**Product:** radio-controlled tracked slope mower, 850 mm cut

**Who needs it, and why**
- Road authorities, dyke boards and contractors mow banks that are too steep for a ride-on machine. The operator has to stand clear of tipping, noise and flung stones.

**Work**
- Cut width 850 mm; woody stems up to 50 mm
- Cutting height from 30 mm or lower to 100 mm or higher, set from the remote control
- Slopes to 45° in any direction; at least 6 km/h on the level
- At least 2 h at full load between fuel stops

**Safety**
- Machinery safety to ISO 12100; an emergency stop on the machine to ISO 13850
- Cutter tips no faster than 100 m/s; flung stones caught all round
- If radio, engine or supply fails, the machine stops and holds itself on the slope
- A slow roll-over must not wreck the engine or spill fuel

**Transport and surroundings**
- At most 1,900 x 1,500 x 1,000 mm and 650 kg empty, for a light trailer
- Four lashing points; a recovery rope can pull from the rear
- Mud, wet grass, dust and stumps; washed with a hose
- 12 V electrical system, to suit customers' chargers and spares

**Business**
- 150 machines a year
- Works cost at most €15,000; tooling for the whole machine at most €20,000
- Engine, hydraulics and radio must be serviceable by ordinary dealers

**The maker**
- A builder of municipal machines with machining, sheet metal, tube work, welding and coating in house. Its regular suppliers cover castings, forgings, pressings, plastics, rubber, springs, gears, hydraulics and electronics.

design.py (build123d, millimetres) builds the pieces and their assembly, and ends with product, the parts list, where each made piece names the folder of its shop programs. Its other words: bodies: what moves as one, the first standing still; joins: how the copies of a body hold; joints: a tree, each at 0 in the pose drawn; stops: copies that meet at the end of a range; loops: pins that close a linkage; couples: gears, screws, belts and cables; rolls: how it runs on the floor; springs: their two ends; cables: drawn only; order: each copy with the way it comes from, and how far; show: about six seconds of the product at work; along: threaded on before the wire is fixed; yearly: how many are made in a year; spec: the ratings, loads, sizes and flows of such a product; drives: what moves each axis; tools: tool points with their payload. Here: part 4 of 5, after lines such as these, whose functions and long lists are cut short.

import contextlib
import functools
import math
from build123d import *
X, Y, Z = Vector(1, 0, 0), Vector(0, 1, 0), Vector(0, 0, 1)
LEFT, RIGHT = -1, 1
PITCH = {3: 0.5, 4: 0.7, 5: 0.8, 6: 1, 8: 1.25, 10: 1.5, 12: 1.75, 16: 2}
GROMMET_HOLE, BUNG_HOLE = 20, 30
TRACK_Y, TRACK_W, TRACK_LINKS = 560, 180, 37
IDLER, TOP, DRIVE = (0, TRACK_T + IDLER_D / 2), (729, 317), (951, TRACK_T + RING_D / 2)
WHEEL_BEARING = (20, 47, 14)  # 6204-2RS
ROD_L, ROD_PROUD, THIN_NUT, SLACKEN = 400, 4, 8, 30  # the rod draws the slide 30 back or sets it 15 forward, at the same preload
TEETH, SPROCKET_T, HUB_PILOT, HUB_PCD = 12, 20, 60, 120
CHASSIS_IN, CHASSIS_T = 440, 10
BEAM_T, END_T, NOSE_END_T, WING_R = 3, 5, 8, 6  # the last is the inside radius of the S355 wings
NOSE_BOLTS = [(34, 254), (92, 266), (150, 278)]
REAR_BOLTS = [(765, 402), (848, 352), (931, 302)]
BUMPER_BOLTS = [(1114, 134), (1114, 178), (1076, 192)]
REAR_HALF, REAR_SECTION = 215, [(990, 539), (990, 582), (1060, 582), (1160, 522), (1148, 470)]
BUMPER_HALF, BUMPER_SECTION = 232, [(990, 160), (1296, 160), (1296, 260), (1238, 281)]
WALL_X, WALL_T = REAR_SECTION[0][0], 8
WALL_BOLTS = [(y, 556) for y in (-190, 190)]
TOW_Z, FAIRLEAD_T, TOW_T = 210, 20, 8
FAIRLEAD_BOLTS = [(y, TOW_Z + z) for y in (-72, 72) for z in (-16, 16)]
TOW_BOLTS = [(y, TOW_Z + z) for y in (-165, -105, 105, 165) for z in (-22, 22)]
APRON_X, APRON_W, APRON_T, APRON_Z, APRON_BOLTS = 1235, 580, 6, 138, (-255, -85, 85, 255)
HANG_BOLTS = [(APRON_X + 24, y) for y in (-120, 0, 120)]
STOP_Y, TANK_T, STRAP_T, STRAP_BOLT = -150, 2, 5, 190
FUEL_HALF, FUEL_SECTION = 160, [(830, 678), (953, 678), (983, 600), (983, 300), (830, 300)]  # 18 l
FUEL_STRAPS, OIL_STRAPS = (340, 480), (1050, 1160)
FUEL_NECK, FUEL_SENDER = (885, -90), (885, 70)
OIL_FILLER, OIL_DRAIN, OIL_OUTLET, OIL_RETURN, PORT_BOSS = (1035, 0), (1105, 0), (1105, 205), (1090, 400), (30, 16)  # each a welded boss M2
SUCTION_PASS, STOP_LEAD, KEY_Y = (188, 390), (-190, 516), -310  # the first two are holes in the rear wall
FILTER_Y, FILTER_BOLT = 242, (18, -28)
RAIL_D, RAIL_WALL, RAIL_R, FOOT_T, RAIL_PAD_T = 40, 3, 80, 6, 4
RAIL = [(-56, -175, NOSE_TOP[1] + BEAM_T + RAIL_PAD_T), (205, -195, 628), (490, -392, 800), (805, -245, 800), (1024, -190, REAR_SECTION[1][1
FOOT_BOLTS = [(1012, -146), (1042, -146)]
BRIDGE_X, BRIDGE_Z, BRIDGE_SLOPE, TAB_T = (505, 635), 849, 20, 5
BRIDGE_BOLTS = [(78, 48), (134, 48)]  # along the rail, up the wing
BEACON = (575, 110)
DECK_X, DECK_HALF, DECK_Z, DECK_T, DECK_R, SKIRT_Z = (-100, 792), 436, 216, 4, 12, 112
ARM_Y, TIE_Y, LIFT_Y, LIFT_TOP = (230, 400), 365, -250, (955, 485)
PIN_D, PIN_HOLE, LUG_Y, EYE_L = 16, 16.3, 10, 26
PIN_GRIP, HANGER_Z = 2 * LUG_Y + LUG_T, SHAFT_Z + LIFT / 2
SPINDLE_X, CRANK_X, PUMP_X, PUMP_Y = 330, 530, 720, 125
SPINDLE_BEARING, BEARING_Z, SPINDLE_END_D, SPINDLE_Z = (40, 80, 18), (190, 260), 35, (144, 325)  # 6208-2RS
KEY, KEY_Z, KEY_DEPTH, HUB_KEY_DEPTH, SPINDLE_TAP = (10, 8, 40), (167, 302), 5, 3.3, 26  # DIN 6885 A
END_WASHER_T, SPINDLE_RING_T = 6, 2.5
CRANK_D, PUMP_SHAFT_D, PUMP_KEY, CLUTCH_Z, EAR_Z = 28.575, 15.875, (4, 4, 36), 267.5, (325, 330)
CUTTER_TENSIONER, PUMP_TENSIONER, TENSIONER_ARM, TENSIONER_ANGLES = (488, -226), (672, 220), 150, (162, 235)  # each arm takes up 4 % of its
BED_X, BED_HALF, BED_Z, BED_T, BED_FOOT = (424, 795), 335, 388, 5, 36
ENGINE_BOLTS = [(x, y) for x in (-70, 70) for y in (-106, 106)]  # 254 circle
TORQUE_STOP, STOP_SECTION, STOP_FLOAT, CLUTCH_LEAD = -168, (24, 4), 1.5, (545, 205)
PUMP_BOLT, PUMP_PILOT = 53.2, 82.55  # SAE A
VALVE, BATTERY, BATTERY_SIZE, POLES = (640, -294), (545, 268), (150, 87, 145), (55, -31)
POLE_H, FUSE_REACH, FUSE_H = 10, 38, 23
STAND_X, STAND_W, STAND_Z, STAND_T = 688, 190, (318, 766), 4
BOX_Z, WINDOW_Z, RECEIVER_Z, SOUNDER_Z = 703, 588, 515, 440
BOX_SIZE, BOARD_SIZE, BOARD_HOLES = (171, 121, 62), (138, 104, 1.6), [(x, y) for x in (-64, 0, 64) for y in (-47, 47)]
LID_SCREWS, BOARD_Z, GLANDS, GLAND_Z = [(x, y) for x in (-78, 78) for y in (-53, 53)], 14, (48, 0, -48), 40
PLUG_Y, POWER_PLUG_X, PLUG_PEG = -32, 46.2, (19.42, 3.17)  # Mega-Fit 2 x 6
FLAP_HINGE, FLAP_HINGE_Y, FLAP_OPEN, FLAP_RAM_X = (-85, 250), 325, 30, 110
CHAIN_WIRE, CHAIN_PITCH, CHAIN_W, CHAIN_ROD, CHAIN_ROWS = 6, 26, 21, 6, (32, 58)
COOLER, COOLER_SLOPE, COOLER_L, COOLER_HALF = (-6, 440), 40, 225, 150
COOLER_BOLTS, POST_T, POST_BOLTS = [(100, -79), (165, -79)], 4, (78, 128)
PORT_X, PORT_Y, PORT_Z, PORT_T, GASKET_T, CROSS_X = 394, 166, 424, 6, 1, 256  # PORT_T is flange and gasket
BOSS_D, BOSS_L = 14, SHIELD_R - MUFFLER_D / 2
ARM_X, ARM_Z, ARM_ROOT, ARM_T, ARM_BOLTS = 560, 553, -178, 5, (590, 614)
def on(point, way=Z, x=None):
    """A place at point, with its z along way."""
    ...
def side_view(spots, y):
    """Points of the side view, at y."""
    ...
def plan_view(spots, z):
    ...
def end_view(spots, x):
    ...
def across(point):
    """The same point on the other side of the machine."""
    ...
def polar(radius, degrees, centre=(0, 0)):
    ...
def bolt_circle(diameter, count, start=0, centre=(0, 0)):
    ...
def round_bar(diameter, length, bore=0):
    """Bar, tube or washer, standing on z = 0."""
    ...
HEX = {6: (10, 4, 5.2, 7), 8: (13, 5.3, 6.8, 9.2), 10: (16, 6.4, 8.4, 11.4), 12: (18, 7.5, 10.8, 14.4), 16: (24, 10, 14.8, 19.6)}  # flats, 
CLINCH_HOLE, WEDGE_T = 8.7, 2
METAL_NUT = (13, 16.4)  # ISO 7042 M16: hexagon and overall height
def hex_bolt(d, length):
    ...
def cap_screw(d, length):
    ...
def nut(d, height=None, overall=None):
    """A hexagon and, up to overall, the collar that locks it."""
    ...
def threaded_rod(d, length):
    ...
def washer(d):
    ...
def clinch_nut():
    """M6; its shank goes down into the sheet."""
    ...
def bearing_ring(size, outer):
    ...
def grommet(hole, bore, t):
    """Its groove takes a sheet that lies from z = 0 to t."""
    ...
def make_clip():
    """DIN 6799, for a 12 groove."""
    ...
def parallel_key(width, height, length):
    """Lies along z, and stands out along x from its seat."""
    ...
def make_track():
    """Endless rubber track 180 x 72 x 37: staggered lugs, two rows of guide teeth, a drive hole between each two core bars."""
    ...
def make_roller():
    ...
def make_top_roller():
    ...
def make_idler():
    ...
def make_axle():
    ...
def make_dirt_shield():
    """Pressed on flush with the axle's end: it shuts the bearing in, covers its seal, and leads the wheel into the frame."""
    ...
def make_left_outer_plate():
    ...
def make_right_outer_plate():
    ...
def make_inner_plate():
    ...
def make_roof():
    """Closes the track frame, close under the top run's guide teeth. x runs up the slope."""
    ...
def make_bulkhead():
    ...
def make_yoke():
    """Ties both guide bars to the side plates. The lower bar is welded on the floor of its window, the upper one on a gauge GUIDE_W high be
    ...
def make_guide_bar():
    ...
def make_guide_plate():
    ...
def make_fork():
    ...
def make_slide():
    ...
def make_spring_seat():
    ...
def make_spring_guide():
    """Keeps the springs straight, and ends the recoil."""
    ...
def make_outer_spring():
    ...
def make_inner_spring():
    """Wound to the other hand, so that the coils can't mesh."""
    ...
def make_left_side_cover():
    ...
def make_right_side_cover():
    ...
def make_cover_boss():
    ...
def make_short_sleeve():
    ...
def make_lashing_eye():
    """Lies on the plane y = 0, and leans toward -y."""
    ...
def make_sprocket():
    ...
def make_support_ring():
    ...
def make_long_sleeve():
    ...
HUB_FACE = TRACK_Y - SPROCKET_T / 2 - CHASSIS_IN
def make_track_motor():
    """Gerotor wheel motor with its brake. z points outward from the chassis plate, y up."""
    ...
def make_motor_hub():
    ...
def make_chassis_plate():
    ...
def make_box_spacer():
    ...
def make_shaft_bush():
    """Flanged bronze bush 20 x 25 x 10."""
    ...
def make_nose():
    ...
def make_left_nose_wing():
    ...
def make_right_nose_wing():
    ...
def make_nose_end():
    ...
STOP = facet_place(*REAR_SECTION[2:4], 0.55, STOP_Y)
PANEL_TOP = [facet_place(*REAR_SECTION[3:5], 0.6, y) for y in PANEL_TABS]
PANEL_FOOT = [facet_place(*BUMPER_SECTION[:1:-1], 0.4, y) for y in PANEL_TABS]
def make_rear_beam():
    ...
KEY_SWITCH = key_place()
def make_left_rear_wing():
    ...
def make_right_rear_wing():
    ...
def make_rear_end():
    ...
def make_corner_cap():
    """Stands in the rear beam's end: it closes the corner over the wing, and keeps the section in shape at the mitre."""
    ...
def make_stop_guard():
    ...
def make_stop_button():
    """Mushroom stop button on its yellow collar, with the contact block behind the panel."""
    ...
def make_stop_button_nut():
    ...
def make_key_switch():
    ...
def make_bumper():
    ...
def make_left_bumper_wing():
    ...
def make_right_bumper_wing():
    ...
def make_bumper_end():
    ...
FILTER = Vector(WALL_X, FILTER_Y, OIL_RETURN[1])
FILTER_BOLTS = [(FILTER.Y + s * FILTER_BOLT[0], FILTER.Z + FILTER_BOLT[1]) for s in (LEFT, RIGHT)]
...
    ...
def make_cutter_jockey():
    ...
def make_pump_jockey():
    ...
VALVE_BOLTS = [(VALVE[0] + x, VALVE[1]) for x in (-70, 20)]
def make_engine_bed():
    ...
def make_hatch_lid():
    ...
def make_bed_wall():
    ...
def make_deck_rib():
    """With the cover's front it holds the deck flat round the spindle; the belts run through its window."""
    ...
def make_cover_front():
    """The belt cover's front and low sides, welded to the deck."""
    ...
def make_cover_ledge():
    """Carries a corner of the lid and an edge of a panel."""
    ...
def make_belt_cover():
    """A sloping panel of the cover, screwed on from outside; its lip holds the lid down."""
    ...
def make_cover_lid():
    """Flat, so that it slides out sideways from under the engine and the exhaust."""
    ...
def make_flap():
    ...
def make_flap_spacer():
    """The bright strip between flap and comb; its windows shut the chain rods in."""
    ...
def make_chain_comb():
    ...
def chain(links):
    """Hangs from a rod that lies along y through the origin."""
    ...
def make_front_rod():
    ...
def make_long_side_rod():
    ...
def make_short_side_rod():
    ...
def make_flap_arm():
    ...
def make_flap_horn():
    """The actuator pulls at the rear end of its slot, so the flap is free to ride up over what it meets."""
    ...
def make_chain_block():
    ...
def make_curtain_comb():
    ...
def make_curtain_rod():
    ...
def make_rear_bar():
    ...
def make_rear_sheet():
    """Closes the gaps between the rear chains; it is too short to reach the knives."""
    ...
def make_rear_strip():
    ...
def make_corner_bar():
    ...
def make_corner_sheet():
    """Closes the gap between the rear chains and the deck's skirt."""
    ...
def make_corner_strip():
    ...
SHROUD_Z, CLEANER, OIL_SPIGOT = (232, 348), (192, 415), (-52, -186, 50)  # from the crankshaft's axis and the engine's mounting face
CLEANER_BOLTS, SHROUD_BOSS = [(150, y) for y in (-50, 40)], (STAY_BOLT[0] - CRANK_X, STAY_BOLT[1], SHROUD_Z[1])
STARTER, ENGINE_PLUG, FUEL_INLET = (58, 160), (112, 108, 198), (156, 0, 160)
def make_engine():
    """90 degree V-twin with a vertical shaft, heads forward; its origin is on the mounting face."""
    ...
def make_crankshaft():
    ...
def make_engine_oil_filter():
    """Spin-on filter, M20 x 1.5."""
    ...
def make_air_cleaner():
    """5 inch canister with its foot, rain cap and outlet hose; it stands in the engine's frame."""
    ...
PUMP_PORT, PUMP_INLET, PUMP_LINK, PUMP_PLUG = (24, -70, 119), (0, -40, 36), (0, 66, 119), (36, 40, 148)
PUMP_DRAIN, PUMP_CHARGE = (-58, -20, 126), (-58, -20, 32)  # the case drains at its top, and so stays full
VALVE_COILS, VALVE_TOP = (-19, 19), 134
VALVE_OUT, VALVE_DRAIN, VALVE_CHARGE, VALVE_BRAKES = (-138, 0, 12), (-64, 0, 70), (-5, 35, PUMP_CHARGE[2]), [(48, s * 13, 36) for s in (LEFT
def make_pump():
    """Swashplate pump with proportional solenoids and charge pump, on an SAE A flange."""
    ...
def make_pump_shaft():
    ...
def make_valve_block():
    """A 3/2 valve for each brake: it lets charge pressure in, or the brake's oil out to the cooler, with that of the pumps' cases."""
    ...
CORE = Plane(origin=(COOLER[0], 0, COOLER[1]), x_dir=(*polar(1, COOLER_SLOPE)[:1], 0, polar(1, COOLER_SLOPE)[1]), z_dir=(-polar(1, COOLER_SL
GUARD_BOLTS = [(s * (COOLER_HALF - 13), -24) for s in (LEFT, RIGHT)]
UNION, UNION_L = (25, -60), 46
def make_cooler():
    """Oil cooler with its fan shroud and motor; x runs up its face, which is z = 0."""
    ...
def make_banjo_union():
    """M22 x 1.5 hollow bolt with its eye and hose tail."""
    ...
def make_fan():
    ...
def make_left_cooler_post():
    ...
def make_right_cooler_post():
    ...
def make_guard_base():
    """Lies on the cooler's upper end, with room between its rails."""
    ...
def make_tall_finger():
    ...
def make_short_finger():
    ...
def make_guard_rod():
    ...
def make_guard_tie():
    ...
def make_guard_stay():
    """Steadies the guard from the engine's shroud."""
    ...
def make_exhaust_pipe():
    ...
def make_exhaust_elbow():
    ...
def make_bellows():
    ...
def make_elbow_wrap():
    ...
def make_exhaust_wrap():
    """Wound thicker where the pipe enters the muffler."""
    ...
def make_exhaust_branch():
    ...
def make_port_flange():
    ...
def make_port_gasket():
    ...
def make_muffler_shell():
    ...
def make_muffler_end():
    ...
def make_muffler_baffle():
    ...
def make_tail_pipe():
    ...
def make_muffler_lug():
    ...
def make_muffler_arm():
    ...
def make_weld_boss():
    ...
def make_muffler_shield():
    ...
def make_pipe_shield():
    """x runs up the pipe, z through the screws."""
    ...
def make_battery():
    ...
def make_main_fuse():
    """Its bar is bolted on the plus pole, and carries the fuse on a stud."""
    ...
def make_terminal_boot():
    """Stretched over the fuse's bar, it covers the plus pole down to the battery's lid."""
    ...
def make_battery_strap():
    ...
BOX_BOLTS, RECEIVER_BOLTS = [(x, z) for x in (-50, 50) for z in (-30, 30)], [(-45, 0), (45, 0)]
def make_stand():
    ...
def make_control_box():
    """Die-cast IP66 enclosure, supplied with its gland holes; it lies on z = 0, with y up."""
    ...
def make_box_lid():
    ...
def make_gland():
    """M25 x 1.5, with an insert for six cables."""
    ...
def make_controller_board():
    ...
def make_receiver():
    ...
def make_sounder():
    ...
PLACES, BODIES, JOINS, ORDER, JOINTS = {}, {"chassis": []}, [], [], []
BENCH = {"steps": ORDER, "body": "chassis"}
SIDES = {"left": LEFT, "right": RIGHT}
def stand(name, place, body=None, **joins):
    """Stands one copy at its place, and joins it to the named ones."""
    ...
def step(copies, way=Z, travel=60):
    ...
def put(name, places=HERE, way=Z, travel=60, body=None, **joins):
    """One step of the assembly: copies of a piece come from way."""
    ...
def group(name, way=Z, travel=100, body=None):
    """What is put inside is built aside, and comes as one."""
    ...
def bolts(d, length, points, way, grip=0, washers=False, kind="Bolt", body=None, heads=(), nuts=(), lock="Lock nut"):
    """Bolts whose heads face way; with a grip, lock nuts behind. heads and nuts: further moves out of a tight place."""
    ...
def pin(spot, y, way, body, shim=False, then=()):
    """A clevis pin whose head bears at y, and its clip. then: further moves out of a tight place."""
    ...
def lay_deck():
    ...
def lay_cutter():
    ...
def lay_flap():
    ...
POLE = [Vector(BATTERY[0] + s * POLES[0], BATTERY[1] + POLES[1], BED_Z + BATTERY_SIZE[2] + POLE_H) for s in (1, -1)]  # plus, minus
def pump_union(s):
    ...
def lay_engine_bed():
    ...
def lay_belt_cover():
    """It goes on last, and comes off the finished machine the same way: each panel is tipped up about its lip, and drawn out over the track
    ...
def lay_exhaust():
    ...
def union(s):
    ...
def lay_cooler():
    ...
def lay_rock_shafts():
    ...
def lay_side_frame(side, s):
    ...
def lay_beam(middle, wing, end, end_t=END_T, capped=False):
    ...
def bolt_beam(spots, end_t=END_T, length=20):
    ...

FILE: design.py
def lay_tank(name):
    put(f"{name} tank shell")
    put(f"{name} tank back", way=X, travel=240, weld=f"{name} tank shell")


def tank_union(s):
    return on(OIL_PORTS[s > 0] + Y * s * PORT_BOSS[1], Y * s, (-1, 0, 4))


def lay_rear():
    tray, face, cap = BUMPER_SECTION[0][1], BUMPER_SECTION[1][0], 28 + TANK_T
    top, foot = side_view([LIFT_TOP, LIFT_PIN], LIFT_Y)
    down = (foot - top).normalized()
    step([stand("Lift actuator", on(top, down, Y.cross(down)), "lift actuator"), stand("Lift rod", on(foot, -down, Y.cross(down)), "lift rod")], Z, 300)
    pin(LIFT_PIN, LIFT_Y + PIN_GRIP / 2, Y, "rear shaft")
    with group("bumper", X, 400):
        lay_beam("Bumper", "bumper wing", "Bumper end")
        put("Rear wall", Pos(WALL_X + WALL_T / 2, 0, 0), weld="Bumper")
        put("Actuator lug", [Pos(LIFT_TOP[0], LIFT_Y + k * LUG_Y, LIFT_TOP[1]) for k in (-1, 1)], -X, weld="Rear wall")
        put("Clinch nut", [on(p.origin - p.z_dir * BEAM_T, -p.z_dir) for p in PANEL_FOOT], [PANEL_FOOT[0].z_dir * -12, X * -80, Z * 200], press="Bumper")
        put("Wall grommet", on((WALL_X, *STOP_LEAD), X), X, 20)
        put("Hose grommet", [on(p, X) for p in end_view(SUCTION_HOLES, WALL_X)], X, 20)
        put("Tow plate", Pos(face - TOW_T / 2, 0, TOW_Z), [X * -80, Z * 200])
        bolts(8, 12, end_view(TOW_BOLTS, face + BEAM_T), X)
        put("Fairlead", Pos(face + BEAM_T, 0, TOW_Z), X)
        bolts(8, 35, end_view(FAIRLEAD_BOLTS, face + BEAM_T + FAIRLEAD_T), X)
        put("Apron angle", way=-Z)
        bolts(8, 20, plan_view(HANG_BOLTS, tray - BEAM_T - BEAM_T), -Z, 2 * BEAM_T, nuts=[X * -60, Z * 300])
        put("Apron", Pos(APRON_X + APRON_T / 2, 0, APRON_Z - 3), -Z)
        put("Apron strip", Pos(APRON_X + APRON_T + BEAM_T / 2, 0, APRON_Z - 3), -Z)
        bolts(6, 20, end_view([(y, APRON_Z - 3) for y in APRON_BOLTS], APRON_X + APRON_T + BEAM_T), X, APRON_T + 2 * BEAM_T)
        with group("oil tank", Z, 450):
            lay_tank("Oil")
            for port, way, sheet in (*zip(OIL_PORTS, (-Y, Y, Y), ["shell"] * 3), (OIL_TOP, Z, "back"), (OIL_BOTTOM, -Z, "back")):
                put("Port boss", on(port, way), way, 20, weld=f"Oil tank {sheet}")
            put("Tank strap", [Pos(x, 0, tray + STRAP_T / 2) for x in OIL_STRAPS], -Z, weld="Oil tank back")
            for s in (LEFT, RIGHT):
                put("Banjo union", tank_union(s), Y * s, 30)
            put("Stud union", on(OIL_PORTS[2] + Y * PORT_BOSS[1], Y), Y, 30)
            put("Drain plug", on(OIL_BOTTOM - Z * PORT_BOSS[1], -Z), -Z, 30)
        bolts(8, 20, [(x, s * STRAP_BOLT, tray - BEAM_T) for x in OIL_STRAPS for s in (LEFT, RIGHT)], -Z, BEAM_T + STRAP_T)
        with group("fuel tank", -X, 100):
            lay_tank("Fuel")
            put("Filler neck", Pos(*FUEL_NECK, FUEL_SECTION[0][1] + TANK_T), weld="Fuel tank back")
            put("Tank strap", [Pos(WALL_X - STRAP_T / 2, 0, z) * Rot(0, 90, 0) for z in FUEL_STRAPS], X, weld="Fuel tank back")
            put("Lamp boss", Location(LAMP), LAMP.z_dir, weld="Fuel tank back")
            put("Filler cap", Pos(*FUEL_NECK, FUEL_SECTION[0][1] + cap))
            put("Sender bung", Pos(*FUEL_SENDER, FUEL_SECTION[0][1]), Z, 20)
            put("Fuel sender", Pos(*FUEL_SENDER, FUEL_SECTION[0][1] + TANK_T), Z, 390, press="Sender bung")
        bolts(8, 25, [(WALL_X + WALL_T, s * STRAP_BOLT, z) for z in FUEL_STRAPS for s in (LEFT, RIGHT)], X, WALL_T + STRAP_T)
        put("Oil filter", Pos(FILTER), -X)
        bolts(8, 20, end_view(FILTER_BOLTS, WALL_X + WALL_T), X)
    bolt_beam(BUMPER_BOLTS)
    pin(LIFT_TOP, LIFT_Y + PIN_GRIP / 2, Y, "chassis")
    with group("rear beam", [Z * 45, X * 700]):
        lay_beam("Rear beam", "rear wing", "Rear end", capped=True)
        for s in (LEFT, RIGHT):
            put("Foot backing", Pos(sum(x for x, _ in FOOT_BOLTS) / 2, -s * FOOT_BOLTS[0][1], REAR_SECTION[1][1] - TOW_T / 2), -Z, 150, weld="Rear beam")
        put("Stop guard", Location(STOP), STOP.z_dir, weld="Rear beam")
        put("Clinch nut", [on(p.origin - p.z_dir * BEAM_T, -p.z_dir) for p in PANEL_TOP], -PANEL_TOP[0].z_dir, 20, press="Rear beam")
        put("Stop button", Location(STOP), STOP.z_dir)
        put("Stop button nut", Location(STOP) * Pos(0, 0, -BEAM_T - 6), -STOP.z_dir, 42)
        put("Key switch", Location(KEY_SWITCH), KEY_SWITCH.z_dir, 40)
        put("Key switch nut", Location(KEY_SWITCH) * Pos(0, 0, -BEAM_T - 5), -KEY_SWITCH.z_dir, 34)
    bolt_beam(REAR_BOLTS)
    put("Breather", Pos(OIL_TOP + Z * PORT_BOSS[1]), Z, 140)
    bolts(10, 25, end_view(WALL_BOLTS, WALL_X - BEAM_T), -X, BEAM_T + WALL_T, nuts=[Z * -130, X * 300])
    put("Fuel lamp", Location(LAMP), LAMP.z_dir)
    bolts(6, 16, [LAMP.from_local_coords((0, 0, BOSS_L + 6))], LAMP.z_dir, kind="Screw")
    put("Rear panel", way=(X + Z).normalized(), travel=100)
    for places in (PANEL_TOP, PANEL_FOOT):
        bolts(6, 12, [p.origin + p.z_dir * 2 for p in places], places[0].z_dir)


def lay_roll_frame():
    top = REAR_SECTION[1][1] + BEAM_T
    flipped = lambda plane: Location(Plane(origin=across(plane.origin), x_dir=across(plane.x_dir), z_dir=-across(plane.z_dir)))
    with group("roll frame", Z, 700):
        lay_beam("Nose", "nose wing", "Nose end", NOSE_END_T)
        pads = put("Rail pad", [Pos(p - Z * RAIL_PAD_T / 2) for p in (Vector(RAIL[0]), across(RAIL[0]))], weld="Nose")
        rails = put("Left rail", weld=pads[0]) + put("Right rail", weld=pads[1])
        for rail, place in zip(rails, (Pos(*RAIL[-1][:2], top + FOOT_T / 2), Pos(RAIL[-1][0], -RAIL[-1][1], top + FOOT_T / 2) * Rot(180, 0, 0))):
            put("Rail foot", place, -Z, weld=rail)
        put("Cross tube", way=[X * -60, Z * 150], weld=rails)
        for rail, turn in zip(rails, (Location, flipped)):
            put("Gusset", turn(gusset()[0]), X, weld=[rail, "Cross tube"])
            put("Bridge tab", turn(WING), weld=rail)
    bolt_beam(NOSE_BOLTS, NOSE_END_T, 25)
    bolts(8, 20, [q for p in plan_view(FOOT_BOLTS, top + FOOT_T) for q in (p, across(p))], Z)
    with group("bridge", Z, 100):
        put("Bridge")
        step([stand(name, Pos(*BEACON, BRIDGE_Z + BEAM_T)) for name in ("Beacon", "Beacon lens")])
        bolts(5, 12, plan_view(bolt_circle(60, 3, centre=BEACON), BRIDGE_Z), -Z, kind="Screw")
    for turn in (Vector, across):
        bolts(8, 20, [turn(WING.from_local_coords((*p, TAB_T / 2 + BEAM_T))) for p in BRIDGE_BOLTS], turn(WING.z_dir), BEAM_T + TAB_T)


BENCH["body"] = "deck"
lay_deck()
lay_cutter()
lay_flap()
lay_engine_bed()
lay_exhaust()
lay_rock_shafts()
lay_cooler()
BENCH["body"] = "chassis"
for side, s in SIDES.items():
    with group(f"{side} side frame", Y * s, 200):
        lay_side_frame(side, s)
lay_rear()
lay_roll_frame()
for s in (LEFT, RIGHT):
    put("Track", Pos(0, s * TRACK_Y, 0), "wound")
BENCH["body"] = "deck"
lay_belt_cover()


def copies(name, piece):
    return [place * piece for place in PLACES[name]]


# ---------------------------------------------------------------- hoses and cables

def cable(d, finish, *legs):
    """Each leg is (body, corners): straight runs with round bends. Between two legs the cable hangs free."""
    through = []
    for body, corners in legs:
        corners = [Vector(p) for p in corners]
        ways = [(b - a).normalized() for a, b in zip(corners, corners[1:])]
        stations = [(corners[0], ways[0])]
        for p, a, b in zip(corners[1:], ways, ways[1:]):
            back = 3.3 * d * math.tan(math.radians(a.get_angle(b)) / 2)
            stations += [(p - a * back, a), (p + b * back, b)]
        through += [[body, list(p), list(way)] for p, way in stations + [(corners[-1], ways[-1])]]
    return {"d": d, "finish": finish, "through": through}


def at_pump(s, port, lead=0):
    """A port of the left or right pump, and a point lead away from it."""
    return Vector(PUMP_X - s * port[0], s * (PUMP_Y - port[1] + lead), BED_Z + port[2])


def at_valve(port):
    return Vector(*VALVE, BED_Z) + Vector(port)


def at_engine(point):
    return Vector(CRANK_X, 0, BED_Z) + Vector(point)


HOSE, CORE_D, POWER_D = "black rubber", 5, 6  # cores of 0.75 mm2 (1 mm2 to the fan); the lift has 2 x 1.5 mm2, and the supply's single cores 6 mm2
SHEATH_Y, BED_TOP = BED_HALF + STAND_T + GLAND_Z, BED_Z + VALVE_OUT[2]
PLUS, MINUS, FUSED = POLE[0] + Z * 8.6, POLE[1] + Z * 5.6, POLE[0] + Vector(FUSE_REACH, 0, FUSE_H)  # the poles' bolts, and the fuse's stud


def from_board(gland, slot, *corners, window=True):
    """The deck's leg of a cable: from its plug on the board, down through a gland and the stand's window, then on by the corners."""
    dx, dy = polar(5.6, 60 * slot)
    x, plug = STAND_X - GLANDS[gland] + dx, BOX_Z + PLUG_Y
    board = BED_HALF + STAND_T + BOARD_Z + BOARD_SIZE[2]
    down = [(x, board, plug), (x, SHEATH_Y + dy, plug), (x, SHEATH_Y + dy, WINDOW_Z - dy + 10 * (not window))]
    return "deck", down + [(x, BED_HALF - 15, WINDOW_Z - dy)] * window + list(corners)


def wire(*legs, finish=HOSE, d=CORE_D):
    return d, finish, *legs


def work_hose(s, k):
    port, x = (k * -s * PUMP_PORT[0], *PUMP_PORT[1:]), DRIVE[0] + 20 * k
    motor, leaving = s * (CHASSIS_IN - 108), (812, s * 282, 474) if k > 0 else (790, s * 324, 464)
    return (16, HOSE, ("deck", [at_pump(s, port), at_pump(s, port, 60 - 12 * k), leaving]),
            ("chassis", [(x, motor, 262), (x, motor, DRIVE[1] + 84)]))


def tail(place, reach=0):
    """The end of a banjo union's tail, or a point reach beyond it."""
    return (place * Pos(60 + reach, 0, UNION_L - 15)).position


def suction_hose(s):
    """13 mm bore: at 7 l/min it loses 0.04 bar."""
    y, z = SUCTION_HOLES[s > 0]
    start = tail(tank_union(s))
    rise = start + (tail(tank_union(s), 1) - start) * ((z - start.Z) / (tail(tank_union(s), 1) - start).Z)
    return 20, HOSE, ("chassis", [start, (rise.X, y, z), (WALL_X - 12, y, z)]), ("deck", [tail(pump_union(s), 10), tail(pump_union(s))])


def cooler_end(s):
    return [tail(union(s), 60), tail(union(s))]


RUNS = {
    **{f"{side} motor {name}": work_hose(s, k) for side, s in SIDES.items() for name, k in (("ahead", 1), ("astern", -1))},
    **{f"{side} suction": suction_hose(s) for side, s in SIDES.items()},
    "case link": (10, HOSE, ("deck", [at_pump(s, PUMP_LINK) for s in (LEFT, RIGHT)])),
    "case drain": (10, HOSE, ("deck", [at_pump(LEFT, PUMP_DRAIN), at_pump(LEFT, PUMP_DRAIN) - X * 30, at_valve((*VALVE_DRAIN[:2], PUMP_DRAIN[2])), at_valve(VALVE_DRAIN)])),
    "charge": (8, HOSE, ("deck", [at_pump(LEFT, PUMP_CHARGE), at_valve((VALVE_CHARGE[0], at_pump(LEFT, PUMP_CHARGE).Y - VALVE[1], VALVE_CHARGE[2])), at_valve(VALVE_CHARGE)])),
    "to cooler": (16, HOSE, ("deck", [at_valve(VALVE_OUT), at_valve(VALVE_OUT) - X * 40, (425, -354, BED_TOP), (350, -354, 290), (265, -354, 290), (190, -340, 395),
                                      (169, -260, 394), *cooler_end(LEFT)])),  # along the belt cover's foot, 60 or more from the exhaust
    "from cooler": (16, HOSE, ("deck", [*cooler_end(RIGHT)[::-1], (215, 290, BED_TOP + 10), (390, 323, BED_TOP), (700, 323, BED_TOP)]),
                    ("chassis", [FILTER - X * (FILTER_REACH + 10), FILTER - X * FILTER_REACH])),
    "filter to tank": (16, HOSE, ("chassis", [FILTER + X * FILTER_STUB, (OIL_RETURN[0], FILTER.Y, FILTER.Z), OIL_PORTS[2] + Y * (PORT_BOSS[1] + STUD_UNION_L)])),
    "left brake": (8, HOSE, ("deck", [at_valve(VALVE_BRAKES[0]), at_valve(VALVE_BRAKES[0]) + X * 30, (790, -372, 410)]),
                   ("chassis", [(DRIVE[0], 50 - CHASSIS_IN, 270), (DRIVE[0], 50 - CHASSIS_IN, DRIVE[1] + 77)])),
    "right brake": (8, HOSE, ("deck", [at_valve(VALVE_BRAKES[1]), at_valve(VALVE_BRAKES[1]) + X * 114, (802, -235, 378), (802, 285, 378), (830, 305, 378)]),  # tied behind the bed, over the deck
                    ("chassis", [(DRIVE[0], CHASSIS_IN - 50, 255), (DRIVE[0], CHASSIS_IN - 50, DRIVE[1] + 77)])),
    "fuel": (10, HOSE, ("deck", [at_engine(FUEL_INLET), at_engine(FUEL_INLET) + X * 12]),
             ("chassis", [(778, 0, 495), (816, 0, 495), (816, 20, 692), (FUEL_SENDER[0] - 42, FUEL_SENDER[1], 688), (FUEL_SENDER[0] - 18, FUEL_SENDER[1], 688)])),
    "starter": (9, "red rubber", ("deck", [PLUS, PLUS + Z * 50, at_engine((STARTER[0] + 5, STARTER[1] + 36, PLUS.Z + 50 - BED_Z))])),
    "earth": (9, HOSE, ("deck", [MINUS, MINUS + Z * 32, at_engine((-30, 132, MINUS.Z + 32 - BED_Z))])),
    "supply plus": wire(from_board(0, 0, FUSED + Z * 22, FUSED), finish="red rubber"),
    "supply minus": wire(from_board(0, 3, (560, 285, 586), MINUS + Z * 37, MINUS)),
    "fan": wire(from_board(0, 2, (440, 318, 580), (400, 300, 430), (215, 235, 398), (210, 60, 398), *[CORE.from_local_coords((COOLER_L / 2, 0, w)) for w in (-140, -92)])),
    "flap": wire(from_board(0, 4, (440, 312, 590), (400, 294, 436), (215, 228, 404), (120, 222, 412), (30, 225, 350), (34, 70, 345)),
                 ("flap actuator", [(FLAP_RAM_X - 43, 0, 322), (FLAP_RAM_X - 43, 0, HANGER_Z + 18)])),
    "clutch": wire(from_board(0, 5, (*CLUTCH_LEAD, 584), (*CLUTCH_LEAD, 318), (*polar(72, 86, (CRANK_X, 0)), 318))),
    "lift": wire(from_board(0, 1, (660, 270, 604), (696, 200, 604), (700, -165, 598), (760, -205, 592)), ("lift actuator", [(880, LIFT_Y, 485), (880, LIFT_Y, LIFT_TOP[1] - EYE_L)]), d=POWER_D),
    "engine": wire(from_board(1, 3, at_engine(ENGINE_PLUG) + Y * 60, at_engine(ENGINE_PLUG))),
    "right pump": wire(from_board(1, 4, at_pump(RIGHT, PUMP_PLUG) + Z * 50, at_pump(RIGHT, PUMP_PLUG))),
    "left pump": wire(from_board(1, 5, (676, 190, 594), (678, 20, 594), at_pump(LEFT, PUMP_PLUG) + Z * 50, at_pump(LEFT, PUMP_PLUG))),
    "left brake valve": wire(from_board(1, 1, (692, 190, 583), (692, -200, 583), *[at_valve((VALVE_COILS[1], 0, VALVE_TOP + z)) for z in (44, 0)])),
    "right brake valve": wire(from_board(1, 2, (674, 190, 580), (674, -200, 580), *[at_valve((VALVE_COILS[0], 0, VALVE_TOP + z)) for z in (44, 0)])),
    "receiver": wire(from_board(1, 0, (STAND_X, BED_HALF + STAND_T + 18, RECEIVER_Z + 54), window=False)),
    "sounder": wire(from_board(2, 3, (700, 300, 570), (STAND_X, BED_HALF - 12, 520), (STAND_X, BED_HALF - 12, SOUNDER_Z + 24))),
    "stop button": wire(from_board(2, 2, (708, 230, 578), (708, -150, 578), (790, -186, 572)),
                        ("chassis", [(930, *STOP_LEAD), (1010, *STOP_LEAD), (1050, -175, 476), *[STOP.from_local_coords((0, 0, w)) for w in (-75, -42)]])),
    "key switch": wire(("chassis", [*[STOP.from_local_coords((0, -6, w)) for w in (-42, -62)], KEY_SWITCH.from_local_coords((0, 0, -64)), KEY_SWITCH.from_local_coords((0, 0, -34))])),
    "fuel sender": wire(from_board(2, 0, (770, 280, 586), (785, 262, 570)), ("chassis", [(860, 184, 532), (885, 176, 528), (885, 176, 722), (*FUEL_SENDER, 722), (*FUEL_SENDER, FUEL_SECTION[0][1] + TANK_T + 18)])),
    "fuel lamp": wire(from_board(2, 1, (776, 284, 581), (791, 266, 565)), ("chassis", [(866, 190, 526), (893, 176, 522), (893, 176, 630), (980, 170, 643), LAMP.from_local_coords((0, 90, 10)), LAMP.from_local_coords((0, 32, 10))])),
    "beacon": wire(from_board(2, 5, (764, 276, 591), (779, 258, 575)),
                   ("chassis", [(852, 180, 538), (877, 176, 534), (877, 190, 690), (795, 232, 768), (625, 296, 790), (BEACON[0], 235, 830), (*BEACON, 830), (*BEACON, BRIDGE_Z + BEAM_T)])),
}


if __name__ == "__main__":
    assembly = Compound(children=[
        *copies("Deck", make_deck()),  # Deck
        *copies("Doubler", make_doubler()),  # Doubler
        *copies("Hanger", make_hanger()),  # Hanger
        *copies("Rear hanger", make_rear_hanger()),  # Rear hanger
        *copies("Actuator post", make_actuator_post()),  # Actuator post
        *copies("Flap knuckle", make_flap_knuckle()),  # Flap knuckle
        *copies("Flap stop", make_flap_stop()),  # Flap stop
        *copies("Deck rib", make_deck_rib()),  # Deck rib
        *copies("Curtain comb", make_curtain_comb()),  # Curtain comb
        *copies("Short chain", chain(4)),  # Short chain
        *copies("Curtain rod", make_curtain_rod()),  # Curtain rod
        *copies("Rear bar", make_rear_bar()),  # Rear bar
        *copies("Rear sheet", make_rear_sheet()),  # Rear sheet
        *copies("Rear strip", make_rear_strip()),  # Rear strip
        *copies("Corner bar", make_corner_bar()),  # Corner bar
        *copies("Corner sheet", make_corner_sheet()),  # Corner sheet
        *copies("Corner strip", make_corner_strip()),  # Corner strip
        *copies("Short sleeve", make_short_sleeve()),  # Short sleeve
        *copies("Chain block", make_chain_block()),  # Chain block
        *copies("Chain", chain(5)),  # Chain
        *copies("Spring pin", round_bar(CHAIN_ROD + 0.04, 50, 3.6)),  # Spring pin
        *copies("Spindle", make_spindle()),  # Spindle
        *copies("Spindle bearing inner", bearing_ring(SPINDLE_BEARING, outer=False)),  # Spindle bearing inner
        *copies("Spindle bearing outer", bearing_ring(SPINDLE_BEARING, outer=True)),  # Spindle bearing outer
        *copies("Spindle housing", make_spindle_housing()),  # Spindle housing
        *copies("Spindle key", parallel_key(*KEY)),  # Spindle key
        *copies("Knife carrier", make_knife_carrier()),  # Knife carrier
        *copies("Rotor hub", make_rotor_hub()),  # Rotor hub
        *copies("Anti-wrap cup", make_anti_wrap_cup()),  # Anti-wrap cup
        *copies("Knife", make_knife()),  # Knife
        *copies("Knife bush", make_knife_bush()),  # Knife bush
        *copies("Heavy washer", round_bar(40, END_WASHER_T, 17)),  # Heavy washer
        *copies("All-metal nut M16", nut(16, *METAL_NUT)),  # All-metal nut M16

        *copies("End washer", make_end_washer()),  # End washer
        *copies("Wedge washer", round_bar(19.5, WEDGE_T, 13)),  # Wedge washer
        *copies("Spindle ring", round_bar(50, SPINDLE_RING_T, SPINDLE_BEARING[0] + 0.1)),  # Spindle ring
        *copies("Spindle pulley", make_spindle_pulley()),  # Spindle pulley
        *copies("Cutter tensioner", make_cutter_tensioner()),  # Cutter tensioner
        *copies("Cutter jockey", make_cutter_jockey()),  # Cutter jockey
        *copies("Chain comb", make_chain_comb()),  # Chain comb
        *copies("Front rod", make_front_rod()),  # Front rod
        *copies("Long side rod", make_long_side_rod()),  # Long side rod
        *copies("Short side rod", make_short_side_rod()),  # Short side rod
        *copies("Flap spacer", make_flap_spacer()),  # Flap spacer
        *copies("Flap", make_flap()),  # Flap
        *copies("Flap arm", make_flap_arm()),  # Flap arm
        *copies("Flap horn", make_flap_horn()),  # Flap horn
        *copies("Pin", make_pin()),  # Pin
        *copies("Clip", make_clip()),  # Clip
        *copies("Flap actuator", make_flap_actuator()),  # Flap actuator
        *copies("Flap rod", make_flap_rod()),  # Flap rod
        *copies("Engine bed", make_engine_bed()),  # Engine bed
        *copies("Bed wall", make_bed_wall()),  # Bed wall
        *copies("Hatch lid", make_hatch_lid()),  # Hatch lid
        *copies("Clinch nut", clinch_nut()),  # Clinch nut
        *copies("Bed grommet", grommet(GROMMET_HOLE, 8, BED_T)),  # Bed grommet
        *copies("Engine", make_engine()),  # Engine
        *copies("Crankshaft", make_crankshaft()),  # Crankshaft
        *copies("Pump tensioner", make_pump_tensioner()),  # Pump tensioner
        *copies("Pump jockey", make_pump_jockey()),  # Pump jockey
        *copies("Crank key", parallel_key(6.35, 6.35, 90)),  # Crank key
        *copies("Crank pulley", make_crank_pulley()),  # Crank pulley
        *copies("Clutch coil", make_clutch_coil()),  # Clutch coil
        *copies("Clutch rotor", make_clutch_rotor()),  # Clutch rotor
        *copies("Torque stop", make_torque_stop()),  # Torque stop
        *copies("Long sleeve", make_long_sleeve()),  # Long sleeve
        *copies("Pump", make_pump()),  # Pump
        *copies("Pump shaft", make_pump_shaft()),  # Pump shaft
        *copies("Pump key", parallel_key(*PUMP_KEY)),  # Pump key
        *copies("Pump pulley", make_pump_pulley()),  # Pump pulley
        *copies("Pump washer", make_pump_washer()),  # Pump washer
        *copies("Pump belt", make_pump_belt()),  # Pump belt
        *copies("Valve block", make_valve_block()),  # Valve block
        *copies("Battery", make_battery()),  # Battery
        *copies("Battery strap", make_battery_strap()),  # Battery strap
        *copies("Main fuse", make_main_fuse()),  # Main fuse
        *copies("Terminal boot", make_terminal_boot()),  # Terminal boot
        *copies("Stand", make_stand()),  # Stand
        *copies("Control box", make_control_box()),  # Control box
        *copies("Gland", make_gland()),  # Gland
        *copies("Controller board", make_controller_board()),  # Controller board
        *copies("Box lid", make_box_lid()),  # Box lid
        *copies("Receiver", make_receiver()),  # Receiver
        *copies("Sounder", make_sounder()),  # Sounder
        *copies("Engine oil filter", make_engine_oil_filter()),  # Engine oil filter
        *copies("Air cleaner", make_air_cleaner()),  # Air cleaner
        *copies("Cutter belt", make_cutter_belt()),  # Cutter belt
        *copies("Belt cover", make_belt_cover()),  # Belt cover
        *copies("Cover front", make_cover_front()),  # Cover front
        *copies("Cover ledge", make_cover_ledge()),  # Cover ledge
        *copies("Cover lid", make_cover_lid()),  # Cover lid
        *copies("Muffler arm", make_muffler_arm()),  # Muffler arm
        *copies("Port gasket", make_port_gasket()),  # Port gasket
        *copies("Muffler shell", make_muffler_shell()),  # Muffler shell
        *copies("Muffler baffle", make_muffler_baffle()),  # Muffler baffle
        *copies("Muffler end", make_muffler_end()),  # Muffler end
        *copies("Exhaust pipe", make_exhaust_pipe()),  # Exhaust pipe
        *copies("Tail pipe", make_tail_pipe()),  # Tail pipe
        *copies("Exhaust branch", make_exhaust_branch()),  # Exhaust branch
        *copies("Bellows", make_bellows()),  # Bellows
        *copies("Exhaust elbow", make_exhaust_elbow()),  # Exhaust elbow
        *copies("Port flange", make_port_flange()),  # Port flange
        *copies("Muffler lug", make_muffler_lug()),  # Muffler lug
        *copies("Weld boss", make_weld_boss()),  # Weld boss
        *copies("Exhaust wrap", make_exhaust_wrap()),  # Exhaust wrap
        *copies("Elbow wrap", make_elbow_wrap()),  # Elbow wrap
        *copies("All-metal nut M8", nut(8)),  # All-metal nut M8
        *copies("Muffler shield", make_muffler_shield()),  # Muffler shield
        *copies("Pipe shield", make_pipe_shield()),  # Pipe shield
        *copies("Rock shaft", make_rock_shaft()),  # Rock shaft
        *copies("Lift arm", make_lift_arm()),  # Lift arm
        *copies("Arm bush", make_arm_bush()),  # Arm bush
        *copies("Tie lever", make_tie_lever()),  # Tie lever
        *copies("Shaft stub", make_shaft_stub()),  # Shaft stub
        *copies("Actuator lever", make_actuator_lever()),  # Actuator lever
        *copies("Tie rod", make_tie_rod()),  # Tie rod
        *copies("Support washer", round_bar(22, 1.5, PIN_D + 0.1)),  # Support washer
        *copies("Cooler", make_cooler()),  # Cooler
        *copies("Fan", make_fan()),  # Fan
        *copies("Left cooler post", make_left_cooler_post()),  # Left cooler post
        *copies("Banjo union", make_banjo_union()),  # Banjo union
        *copies("Right cooler post", make_right_cooler_post()),  # Right cooler post
        *copies("Guard base", make_guard_base()),  # Guard base
        *copies("Short finger", make_short_finger()),  # Short finger
        *copies("Tall finger", make_tall_finger()),  # Tall finger
        *copies("Guard rod", make_guard_rod()),  # Guard rod
        *copies("Guard tie", make_guard_tie()),  # Guard tie
        *copies("Guard stay", make_guard_stay()),  # Guard stay
        *copies("Inner plate", make_inner_plate()),  # Inner plate
        *copies("Yoke", make_yoke()),  # Yoke
        *copies("Guide bar", make_guide_bar()),  # Guide bar
        *copies("Bulkhead", make_bulkhead()),  # Bulkhead
        *copies("Left outer plate", make_left_outer_plate()),  # Left outer plate
        *copies("Cover boss", make_cover_boss()),  # Cover boss
        *copies("Roof", make_roof()),  # Roof
        *copies("Box spacer", make_box_spacer()),  # Box spacer
        *copies("Chassis plate", make_chassis_plate()),  # Chassis plate
        *copies("Shaft bush", make_shaft_bush()),  # Shaft bush
        *copies("Lashing eye", make_lashing_eye()),  # Lashing eye
        *copies("Guide plate", make_guide_plate()),  # Guide plate
        *copies("Spring seat", make_spring_seat()),  # Spring seat
        *copies("Spring guide", make_spring_guide()),  # Spring guide
        *copies("Inner spring", make_inner_spring()),  # Inner spring
        *copies("Outer spring", make_outer_spring()),  # Outer spring
        *copies("Fork", make_fork()),  # Fork
        *copies("Slide", make_slide()),  # Slide
        *copies("Thin nut M16", nut(16, THIN_NUT, THIN_NUT)),  # Thin nut M16
        *copies("Tension rod", threaded_rod(16, ROD_L)),  # Tension rod
        *copies("Rod nut", nut(16, overall=HEX[16][2])),  # Rod nut
        *copies("Axle", make_axle()),  # Axle
        *copies("Wheel bearing inner", bearing_ring(WHEEL_BEARING, outer=False)),  # Wheel bearing inner
        *copies("Wheel bearing outer", bearing_ring(WHEEL_BEARING, outer=True)),  # Wheel bearing outer
        *copies("Idler", make_idler()),  # Idler
        *copies("Dirt shield", make_dirt_shield()),  # Dirt shield
        *copies("Roller", make_roller()),  # Roller
        *copies("Top roller", make_top_roller()),  # Top roller
        *copies("Left side cover", make_left_side_cover()),  # Left side cover
        *copies("Sprocket", make_sprocket()),  # Sprocket
        *copies("Support ring", make_support_ring()),  # Support ring
        *copies("Track motor", make_track_motor()),  # Track motor
        *copies("Motor hub", make_motor_hub()),  # Motor hub
        *copies("Right outer plate", make_right_outer_plate()),  # Right outer plate
        *copies("Right side cover", make_right_side_cover()),  # Right side cover
        *copies("Lift actuator", make_lift_actuator()),  # Lift actuator
        *copies("Lift rod", make_lift_rod()),  # Lift rod
        *copies("Bumper", make_bumper()),  # Bumper
        *copies("Left bumper wing", make_left_bumper_wing()),  # Left bumper wing
        *copies("Bumper end", make_bumper_end()),  # Bumper end
        *copies("Right bumper wing", make_right_bumper_wing()),  # Right bumper wing
        *copies("Rear wall", make_rear_wall()),  # Rear wall
        *copies("Actuator lug", make_actuator_lug()),  # Actuator lug
        *copies("Wall grommet", grommet(GROMMET_HOLE, 8, WALL_T)),  # Wall grommet
        *copies("Hose grommet", grommet(BUNG_HOLE, 21, WALL_T)),  # Hose grommet
        *copies("Tow plate", make_tow_plate()),  # Tow plate
        *copies("Fairlead", make_fairlead()),  # Fairlead
        *copies("Apron angle", make_apron_angle()),  # Apron angle
        *copies("Apron", make_apron()),  # Apron
        *copies("Apron strip", make_apron_strip()),  # Apron strip
        *copies("Oil tank shell", make_oil_tank_shell()),  # Oil tank shell
        *copies("Oil tank back", make_oil_tank_back()),  # Oil tank back
        *copies("Filler neck", make_filler_neck()),  # Filler neck
        *copies("Port boss", round_bar(*PORT_BOSS, 22)),  # Port boss
        *copies("Stud union", make_stud_union()),  # Stud union
        *copies("Drain plug", make_drain_plug()),  # Drain plug
        *copies("Breather", make_breather()),  # Breather
        *copies("Tank strap", make_tank_strap()),  # Tank strap
        *copies("Filler cap", make_filler_cap()),  # Filler cap
        *copies("Fuel tank shell", make_fuel_tank_shell()),  # Fuel tank shell
        *copies("Fuel tank back", make_fuel_tank_back()),  # Fuel tank back
        *copies("Lamp boss", make_lamp_boss()),  # Lamp boss
        *copies("Sender bung", grommet(BUNG_HOLE, 20, TANK_T)),  # Sender bung
        *copies("Fuel sender", make_fuel_sender()),  # Fuel sender
        *copies("Oil filter", make_oil_filter()),  # Oil filter
        *copies("Rear beam", make_rear_beam()),  # Rear beam
        *copies("Left rear wing", make_left_rear_wing()),  # Left rear wing
        *copies("Rear end", make_rear_end()),  # Rear end
        *copies("Right rear wing", make_right_rear_wing()),  # Right rear wing
        *copies("Corner cap", make_corner_cap()),  # Corner cap
        *copies("Foot backing", make_foot_backing()),  # Foot backing
        *copies("Stop guard", make_stop_guard()),  # Stop guard
        *copies("Stop button", make_stop_button()),  # Stop button
        *copies("Stop button nut", make_stop_button_nut()),  # Stop button nut
        *copies("Key switch", make_key_switch()),  # Key switch
        *copies("Key switch nut", round_bar(21, 5, 16)),  # Key switch nut
        *copies("Fuel lamp", make_fuel_lamp()),  # Fuel lamp
        *copies("Rear panel", make_rear_panel()),  # Rear panel
        *copies("Nose", make_nose()),  # Nose
        *copies("Left nose wing", make_left_nose_wing()),  # Left nose wing
        *copies("Nose end", make_nose_end()),  # Nose end
        *copies("Right nose wing", make_right_nose_wing()),  # Right nose wing
        *copies("Rail pad", make_rail_pad()),  # Rail pad
        *copies("Left rail", make_left_rail()),  # Left rail
        *copies("Right rail", make_right_rail()),  # Right rail
        *copies("Rail foot", make_rail_foot()),  # Rail foot
        *copies("Cross tube", make_cross_tube()),  # Cross tube
        *copies("Gusset", make_gusset()),  # Gusset
        *copies("Bridge tab", make_bridge_tab()),  # Bridge tab
        *copies("Bridge", make_bridge()),  # Bridge
        *copies("Beacon", make_beacon()),  # Beacon
        *copies("Beacon lens", make_beacon_lens()),  # Beacon lens
        *copies("Track", make_track()),  # Track
        *copies("Bolt M6x12", hex_bolt(6, 12)),  # Bolt M6x12
        *copies("Bolt M6x16", hex_bolt(6, 16)),  # Bolt M6x16
        *copies("Bolt M6x20", hex_bolt(6, 20)),  # Bolt M6x20
        *copies("Bolt M8x12", hex_bolt(8, 12)),  # Bolt M8x12
        *copies("Bolt M8x16", hex_bolt(8, 16)),  # Bolt M8x16
        *copies("Bolt M8x20", hex_bolt(8, 20)),  # Bolt M8x20
        *copies("Bolt M8x25", hex_bolt(8, 25)),  # Bolt M8x25
        *copies("Bolt M8x30", hex_bolt(8, 30)),  # Bolt M8x30
        *copies("Bolt M8x35", hex_bolt(8, 35)),  # Bolt M8x35
        *copies("Bolt M8x65", hex_bolt(8, 65)),  # Bolt M8x65
        *copies("Bolt M10x20", hex_bolt(10, 20)),  # Bolt M10x20
        *copies("Bolt M10x25", hex_bolt(10, 25)),  # Bolt M10x25
        *copies("Bolt M10x30", hex_bolt(10, 30)),  # Bolt M10x30
        *copies("Bolt M12x30", hex_bolt(12, 30)),  # Bolt M12x30
        *copies("Bolt M12x40", hex_bolt(12, 40)),  # Bolt M12x40
        *copies("Bolt M12x45", hex_bolt(12, 45)),  # Bolt M12x45
        *copies("Bolt M16x50", hex_bolt(16, 50)),  # Bolt M16x50
        *copies("Lock nut M6", nut(6)),  # Lock nut M6
        *copies("Lock nut M8", nut(8)),  # Lock nut M8
        *copies("Lock nut M10", nut(10)),  # Lock nut M10
        *copies("Lock nut M12", nut(12)),  # Lock nut M12
        *copies("Screw M3x8", cap_screw(3, 8)),  # Screw M3x8
        *copies("Screw M4x16", cap_screw(4, 16)),  # Screw M4x16
        *copies("Screw M5x12", cap_screw(5, 12)),  # Screw M5x12
        *copies("Screw M6x16", cap_screw(6, 16)),  # Screw M6x16
        *copies("Screw M8x120", cap_screw(8, 120)),  # Screw M8x120
        *copies("Washer M6", washer(6)),  # Washer M6
        *copies("Washer M8", washer(8)),  # Washer M8
        *copies("Washer M10", washer(10)),  # Washer M10
        *copies("Washer M12", washer(12)),  # Washer M12
        *copies("Washer M16", washer(16)),  # Washer M16
    ])


# ---------------------------------------------------------------- the product

RED, BLACK, GREY, ZINC, BRIGHT = "#e0200f paint", "#17171a paint", "#45454b paint", "zinc steel", "stainless steel"
S235, S355, C45, WEAR, INOX = "mild steel S235", "structural steel S355", "steel C45", "wear steel 450 HB", "stainless steel 304"
MADE = [
    (S235, RED, ["Nose", "Rear beam", "Left rear wing", "Right rear wing", "Corner cap", "Stop guard", "Bumper", "Left rail", "Right rail", "Cross tube", "Bridge"]),
    (S355, RED, ["Left nose wing", "Right nose wing", "Left bumper wing", "Right bumper wing", "Nose end", "Rear end", "Bumper end", "Rear wall", "Actuator lug",
                 "Foot backing", "Rail foot", "Rail pad", "Gusset", "Bridge tab"]),
    (S235, BLACK, ["Left outer plate", "Right outer plate", "Inner plate", "Roof", "Cover boss", "Box spacer", "Left side cover", "Right side cover", "Lashing eye",
                   "Spring guide", "Belt cover", "Cover front", "Cover ledge", "Cover lid", "Muffler arm", "Stand", "Battery strap", "Guard base", "Short finger", "Tall finger",
                   "Guard rod", "Guard tie", "Guard stay", "Long sleeve", "Fairlead", "Anti-wrap cup", "Corner bar"]),
    (S355, BLACK, ["Chassis plate", "Bulkhead", "Yoke", "Guide bar", "Fork", "Spring seat", "Support ring", "Doubler", "Deck rib", "Hanger", "Rear hanger", "Actuator post", "Flap knuckle",
                   "Flap stop", "Rock shaft", "Shaft stub", "Lift arm", "Tie lever", "Actuator lever", "Tie rod", "Knife carrier", "Rotor hub", "Spindle housing"]),
    (S235, GREY, ["Flap", "Flap arm", "Flap horn", "Engine bed", "Bed wall", "Rear panel", "Fuel tank shell", "Fuel tank back", "Oil tank shell", "Oil tank back",
                  "Tank strap", "Hatch lid", "Lamp boss"]),
    (S235, ZINC, ["Slide", "Guide plate", "Flap spacer", "Chain comb", "Chain block", "Front rod", "Long side rod", "Short side rod", "Left cooler post", "Right cooler post",
                  "Tow plate", "Apron angle", "Apron strip", "End washer", "Pump washer", "Short sleeve", "Curtain comb", "Curtain rod", "Torque stop",
                  "Rear bar", "Rear strip", "Corner strip"]),
    ("ductile iron", BLACK, ["Roller", "Top roller", "Idler"]),
    (C45, ZINC, ["Axle", "Pin"]),
    ("ductile iron", "blackened steel", ["Spindle pulley"]),
    ("free-cutting steel 11SMnPb30", ZINC, ["Dirt shield"]),
    ("alloy steel 42CrMo4", "blackened steel", ["Spindle", "Knife bush"]),
    (WEAR, BLACK, ["Deck", "Sprocket", "Knife"]),
    (INOX, BRIGHT, ["Exhaust pipe", "Exhaust elbow", "Exhaust branch", "Port flange", "Muffler shell", "Muffler end", "Muffler baffle", "Tail pipe", "Muffler lug", "Weld boss", "Muffler shield", "Pipe shield"]),
    ("spring steel", BLACK, ["Outer spring", "Inner spring"]),
    ("rubber NR", "black rubber", ["Apron", "Rear sheet", "Corner sheet"]),
    ("FR4", "green", ["Controller board"]),
]


def holes(d, points, way, depth, pitch=None, male=False):
    return [{"male": male, "d": d, "pitch": pitch or PITCH[d], "from": list(Vector(p)), "to": list(Vector(p) + way * depth)} for p in points]


def unit(name, grams, finish, material="steel", *threads):
    return {"bought": name, "grams": grams, "finish": finish, "material": material, **({"threads": sum(threads, [])} if threads else {})}


ENGINE = "petrol engine, V-twin 688 cm3, 16.5 kW at 3600 rpm, vertical shaft, with starter, alternator and injection (Honda GXV690 class)"
MOTOR = "hydraulic gerotor wheel motor 250 cm3, 175 bar, with spring-applied drum brake and its hand release"
PUMP = "axial-piston pump 10 cm3, 175 bar, closed loop, 12 V 1.2 A proportional control, with charge pump, reliefs and towing bypass"
CLUTCH = "electromagnetic clutch and brake 12 V 4 A, 170 N m, with 112 mm three-groove SPA pulley"
LIFT_RAM = "linear actuator 12 V 12 A, 6 kN, 70 mm stroke, self-locking, with end switches"
CUTTER_ARM = "rubber-sprung belt tensioner 800 N, with 100 mm three-groove SPA jockey wheel"
PUMP_ARM = "rubber-sprung belt tensioner 350 N, with 80 x 40 flat jockey wheel"
FLAP_RAM = "linear actuator 12 V 4 A, 1.5 kN, 25 mm stroke, self-locking, with end switches"
COOLER_UNIT = "oil cooler 300 x 225 with electric fan motor 12 V 80 W"
BOX = "die-cast enclosure 171 x 121 x 66, IP66, with lid and seal"
LIGHT = "LED beacon 12 V 9 W, amber"
CAST, DARK, PORT_STUD = "aluminium", "#1c1c1f paint", holes(22, [(0, 0, 0)], -Z, 13, 1.5, male=True)
BOUGHT = {
    "Track": unit("rubber track 180 x 72 x 37", 30500, "#232326 rubber", "rubber"),
    "Engine": unit(ENGINE, 42400, DARK, CAST, holes(10, plan_view(ENGINE_BOLTS, 0), Z, 28), holes(8, plan_view(CLEANER_BOLTS, SHROUD_Z[1]), -Z, 20), holes(6, [SHROUD_BOSS], -Z, 14),
                   holes(8, [(PORT_X - CRANK_X, s * PORT_Y + k * 32, PORT_Z - BED_Z) for s in (LEFT, RIGHT) for k in (-1, 1)], X, 18),
                   holes(8, side_view([(x - CRANK_X, ARM_Z - BED_Z) for x in ARM_BOLTS], ARM_ROOT), Y, 20), holes(20, [OIL_SPIGOT], -Y, 14, 1.5, male=True)),
    "Crankshaft": unit(ENGINE, 2100, "steel", "steel", holes(12, [(0, 0, CLUTCH_Z + 2)], Z, 32)),
    "Engine oil filter": unit("spin-on oil filter M20 x 1.5", 250, "#1458a8 paint", "steel", holes(20, [(0, 0, 0)], Z, 18, 1.5)),
    "Air cleaner": unit("heavy-duty air cleaner 5 inch, with foot and rain cap", 1500, "black plastic", "PP"),
    "Track motor": unit(MOTOR, 15000, DARK, "cast iron"),
    "Motor hub": unit(MOTOR, 5500, DARK, "steel", holes(12, plan_view(bolt_circle(HUB_PCD, 6), HUB_FACE), -Z, 24)),
    "Pump": unit(PUMP, 5200, DARK, CAST, holes(10, [(0, k * PUMP_BOLT, 0) for k in (-1, 1)], Z, 16), holes(22, [PUMP_INLET], Y, 16, 1.5)),
    "Pump shaft": unit(PUMP, 260, "steel", "steel", holes(6, [(0, 0, PUMP_RIM[0] + 1)], Z, 16)),
    "Clutch coil": unit(CLUTCH, 1800, ZINC),
    "Clutch rotor": unit(CLUTCH, 4700, ZINC),
    "Lift actuator": unit(LIFT_RAM, 4200, GREY, CAST),
    "Lift rod": unit(LIFT_RAM, 600, BRIGHT),
    "Flap actuator": unit(FLAP_RAM, 1000, GREY, CAST),
    "Flap rod": unit(FLAP_RAM, 200, BRIGHT),
    "Cooler": unit(COOLER_UNIT, 4500, "#55555b paint", CAST, holes(6, end_view(GUARD_BOLTS, COOLER_L), -X, 15),
                   *[holes(8, side_view(COOLER_BOLTS, s * COOLER_HALF), Y * -s, 18) for s in (LEFT, RIGHT)],
                   *[holes(22, side_view([UNION], s * COOLER_HALF), Y * -s, 16, 1.5) for s in (LEFT, RIGHT)]),
    "Banjo union": unit("banjo union M22 x 1.5 with hose tail", 330, ZINC, "steel", PORT_STUD),
    "Gland": unit("cable gland M25 x 1.5, IP68, with six-hole insert", 18, "black plastic", "PA6", holes(25, [(0, 0, 0)], -Z, 7, 1.5, male=True)),
    "Fan": unit(COOLER_UNIT, 200, "black plastic", "PA6"),
    "Valve block": unit("valve block with two 3/2 solenoid valves 12 V 1.5 A, for the brakes", 2400, "aluminium", CAST, holes(8, [(x - VALVE[0], 0, 0) for x, _ in VALVE_BOLTS], Z, 18)),
    "Oil filter": unit("spin-on return filter 10 micron, with head, bypass and anti-drain valve", 1000, DARK, CAST,
                       holes(8, [(0, s * FILTER_BOLT[0], FILTER_BOLT[1]) for s in (LEFT, RIGHT)], -X, 18)),
    "Port boss": unit("weld-on port boss M22 x 1.5, 30 x 16", 42, GREY, S235, holes(22, [(0, 0, 0)], Z, PORT_BOSS[1], 1.5)),
    "Stud union": unit("straight stud union M22 x 1.5, with seal and hose tail", 90, ZINC, "steel", PORT_STUD),
    "Drain plug": unit("magnetic drain plug M22 x 1.5, with seal", 65, ZINC, "steel", PORT_STUD),
    "Breather": unit("filler breather M22 x 1.5, with dipstick and splash guard", 40, "black plastic", "PA6", PORT_STUD),
    "Crank pulley": unit("ribbed pulley 10 PK 120, bored 28.575 and keyed", 1750, "blackened steel", "cast iron"),
    "Pump pulley": unit("ribbed pulley 10 PK 120, bored 15.875 and keyed", 1850, "blackened steel", "cast iron"),
    "Cutter belt": unit("V-belt XPA 1060, from a matched set", 115, "black rubber", "rubber"),
    "Pump belt": unit("ribbed belt 10 PK 1110", 220, "black rubber", "rubber"),
    "Cutter tensioner": unit(CUTTER_ARM, 1900, ZINC, "steel", holes(12, [(*CUTTER_TENSIONER, DECK_Z)], Z, 30)),
    "Cutter jockey": unit(CUTTER_ARM, 1900, ZINC),
    "Pump tensioner": unit(PUMP_ARM, 1000, ZINC, "steel", holes(10, [(*PUMP_TENSIONER, BED_Z - BED_T)], -Z, 30)),
    "Pump jockey": unit(PUMP_ARM, 900, ZINC),
    "Spindle bearing inner": unit("ball bearing 6208-2RS C3, 40 x 80 x 18", 130, "steel"),
    "Spindle bearing outer": unit("ball bearing 6208-2RS C3, 40 x 80 x 18", 240, "steel"),
    "Spindle key": unit("parallel key DIN 6885 A 10 x 8 x 40", 24, "steel"),
    "Crank key": unit("parallel key 1/4 x 1/4 x 3 1/2 inch", 28, "steel"),
    "Pump key": unit("parallel key DIN 6885 A 4 x 4 x 36", 4, "steel"),
    "Wedge washer": unit("pair of wedge-locking washers M12, 13 x 19.5 x 2", 2.3, ZINC),
    "Support washer": unit("support washer DIN 988 S 16 x 22 x 1.5", 2, "steel"),
    "Spindle ring": unit("support washer DIN 988 S 40 x 50 x 2.5", 14, "steel"),
    "Heavy washer": unit("heavy washer DIN 7349 M16, 17 x 40 x 6", 48, ZINC),
    "Spring pin": unit("spring pin ISO 8752 6 x 50", 7, "blackened steel"),
    "All-metal nut M8": unit("all-metal lock nut ISO 7042 M8", 6, ZINC, "steel", holes(8, [(0, 0, 0)], Z, HEX[8][3])),
    "All-metal nut M16": unit("all-metal lock nut ISO 7042 M16", 36, ZINC, "steel", holes(16, [(0, 0, 0)], Z, METAL_NUT[1])),
    "Port gasket": unit("exhaust gasket 1 mm, graphite on steel", 8, "steel"),
    "Shaft bush": unit("flanged bush 20 x 25 x 10, sintered bronze", 20, "bronze", "sintered bronze"),
    "Arm bush": unit("plain bush 16 x 20 x 12, oiled sintered bronze", 10, "bronze", "sintered bronze"),
    "Chain": unit("welded link chain 6 x 26, zinc plated, five links", 90, ZINC),
    "Short chain": unit("welded link chain 6 x 26, zinc plated, four links", 72, ZINC),
    "Exhaust wrap": unit("woven basalt exhaust wrap", 250, "#4a3b2c fabric", "fabric"),  # stone fibre, good for 750 C
    "Elbow wrap": unit("woven basalt exhaust wrap, short length", 70, "#4a3b2c fabric", "fabric"),
    "Bellows": unit("weld-in exhaust bellows 38 x 80, two-ply, with liner", 130, BRIGHT, INOX),
    "Filler neck": unit("weld-on filler neck M52 x 2", 90, GREY, S235, holes(52, [(0, 0, 28)], -Z, 14.5, 2, male=True)),
    "Filler cap": unit("vented filler cap M52 x 2, with roll-over valve", 40, "black plastic", "PA6", holes(52, [(0, 0, 0)], -Z, 14, 2)),
    "Fuel sender": unit("reed fuel level sender 370 mm, 12 V, with pick-up", 150, "black plastic", "PA6"),
    "Sender bung": unit("tank bung 20 x 30, for 2 mm sheet", 5, "black rubber", "rubber NBR"),
    "Bed grommet": unit("cable grommet 8 x 20, for 5 mm plate", 4, "black rubber", "rubber EPDM"),
    "Wall grommet": unit("cable grommet 8 x 20, for 8 mm plate", 4, "black rubber", "rubber EPDM"),
    "Hose grommet": unit("hose grommet 21 x 30, for 8 mm plate", 6, "black rubber", "rubber NBR"),
    "Fuel lamp": unit("LED warning lamp 12 V 2 W, red", 80, "#5a0f1c plastic", "PC"),
    "Stop button": unit("emergency stop button 22 mm, two NC contacts, 12 V 6 A", 70, "#d01818 plastic", "PA6", holes(22, [(0, 0, 0)], -Z, 42, 1.5, male=True)),
    "Stop button nut": unit("ring nut M22 x 1.5", 5, "black plastic", "PA6", holes(22, [(0, 0, 0)], Z, 6, 1.5)),
    "Key switch": unit("key switch 16 mm, IP67, 12 V 5 A, key free when off", 35, "black plastic", "PA6", holes(16, [(0, 0, 0)], -Z, 34, 1, male=True)),
    "Key switch nut": unit("ring nut M16 x 1", 2, "black plastic", "PA6", holes(16, [(0, 0, 0)], Z, 5, 1)),
    "Beacon": unit(LIGHT, 300, "black plastic", "PC", holes(5, plan_view(bolt_circle(60, 3), 0), Z, 12)),
    "Beacon lens": unit(LIGHT, 30, "#ffb454 plastic", "PC"),
    "Battery": unit("lithium starter battery 12 V 16 Ah, with protection and thermistor", 2600, "black plastic", "ABS",
                    holes(6, [(s * POLES[0], POLES[1], BATTERY_SIZE[2] + POLE_H) for s in (-1, 1)], -Z, 14)),
    "Main fuse": unit("battery terminal fuse 40 A, 58 V, with its holder", 70, "red plastic", "copper"),
    "Terminal boot": unit("insulating boot for a battery terminal fuse", 18, "red rubber", "rubber EPDM"),
    "Control box": unit(BOX, 480, DARK, CAST, holes(4, plan_view(LID_SCREWS, BOX_SIZE[2]), -Z, 14), holes(3, plan_view(BOARD_HOLES, BOARD_Z), -Z, 9),
                        holes(6, plan_view(BOX_BOLTS, 0), Z, 9), holes(25, side_view([(x, GLAND_Z) for x in GLANDS], -BOX_SIZE[1] / 2), Y, 7, 1.5)),
    "Box lid": unit(BOX, 200, DARK, CAST),
    "Receiver": unit("industrial radio receiver 12 V 0.3 A, CAN, with two stop relays", 600, "black plastic", "PA6", holes(6, plan_view(RECEIVER_BOLTS, 0), Z, 12)),
    "Sounder": unit("start warning sounder 12 V 0.2 A", 60, "black plastic", "ABS", holes(6, [(0, 0, 0)], Z, 12)),
}
STANDARD = {"Bolt": "ISO4017", "Screw": "ISO4762", "Lock nut": "ISO7040", "Thin nut": "ISO4035", "Washer": "ISO7089"}
PIECES = {name: {"folder": name.lower().replace(" ", "_").replace("-", "_"), "material": material, "finish": finish} for material, finish, names in MADE for name in names} | BOUGHT
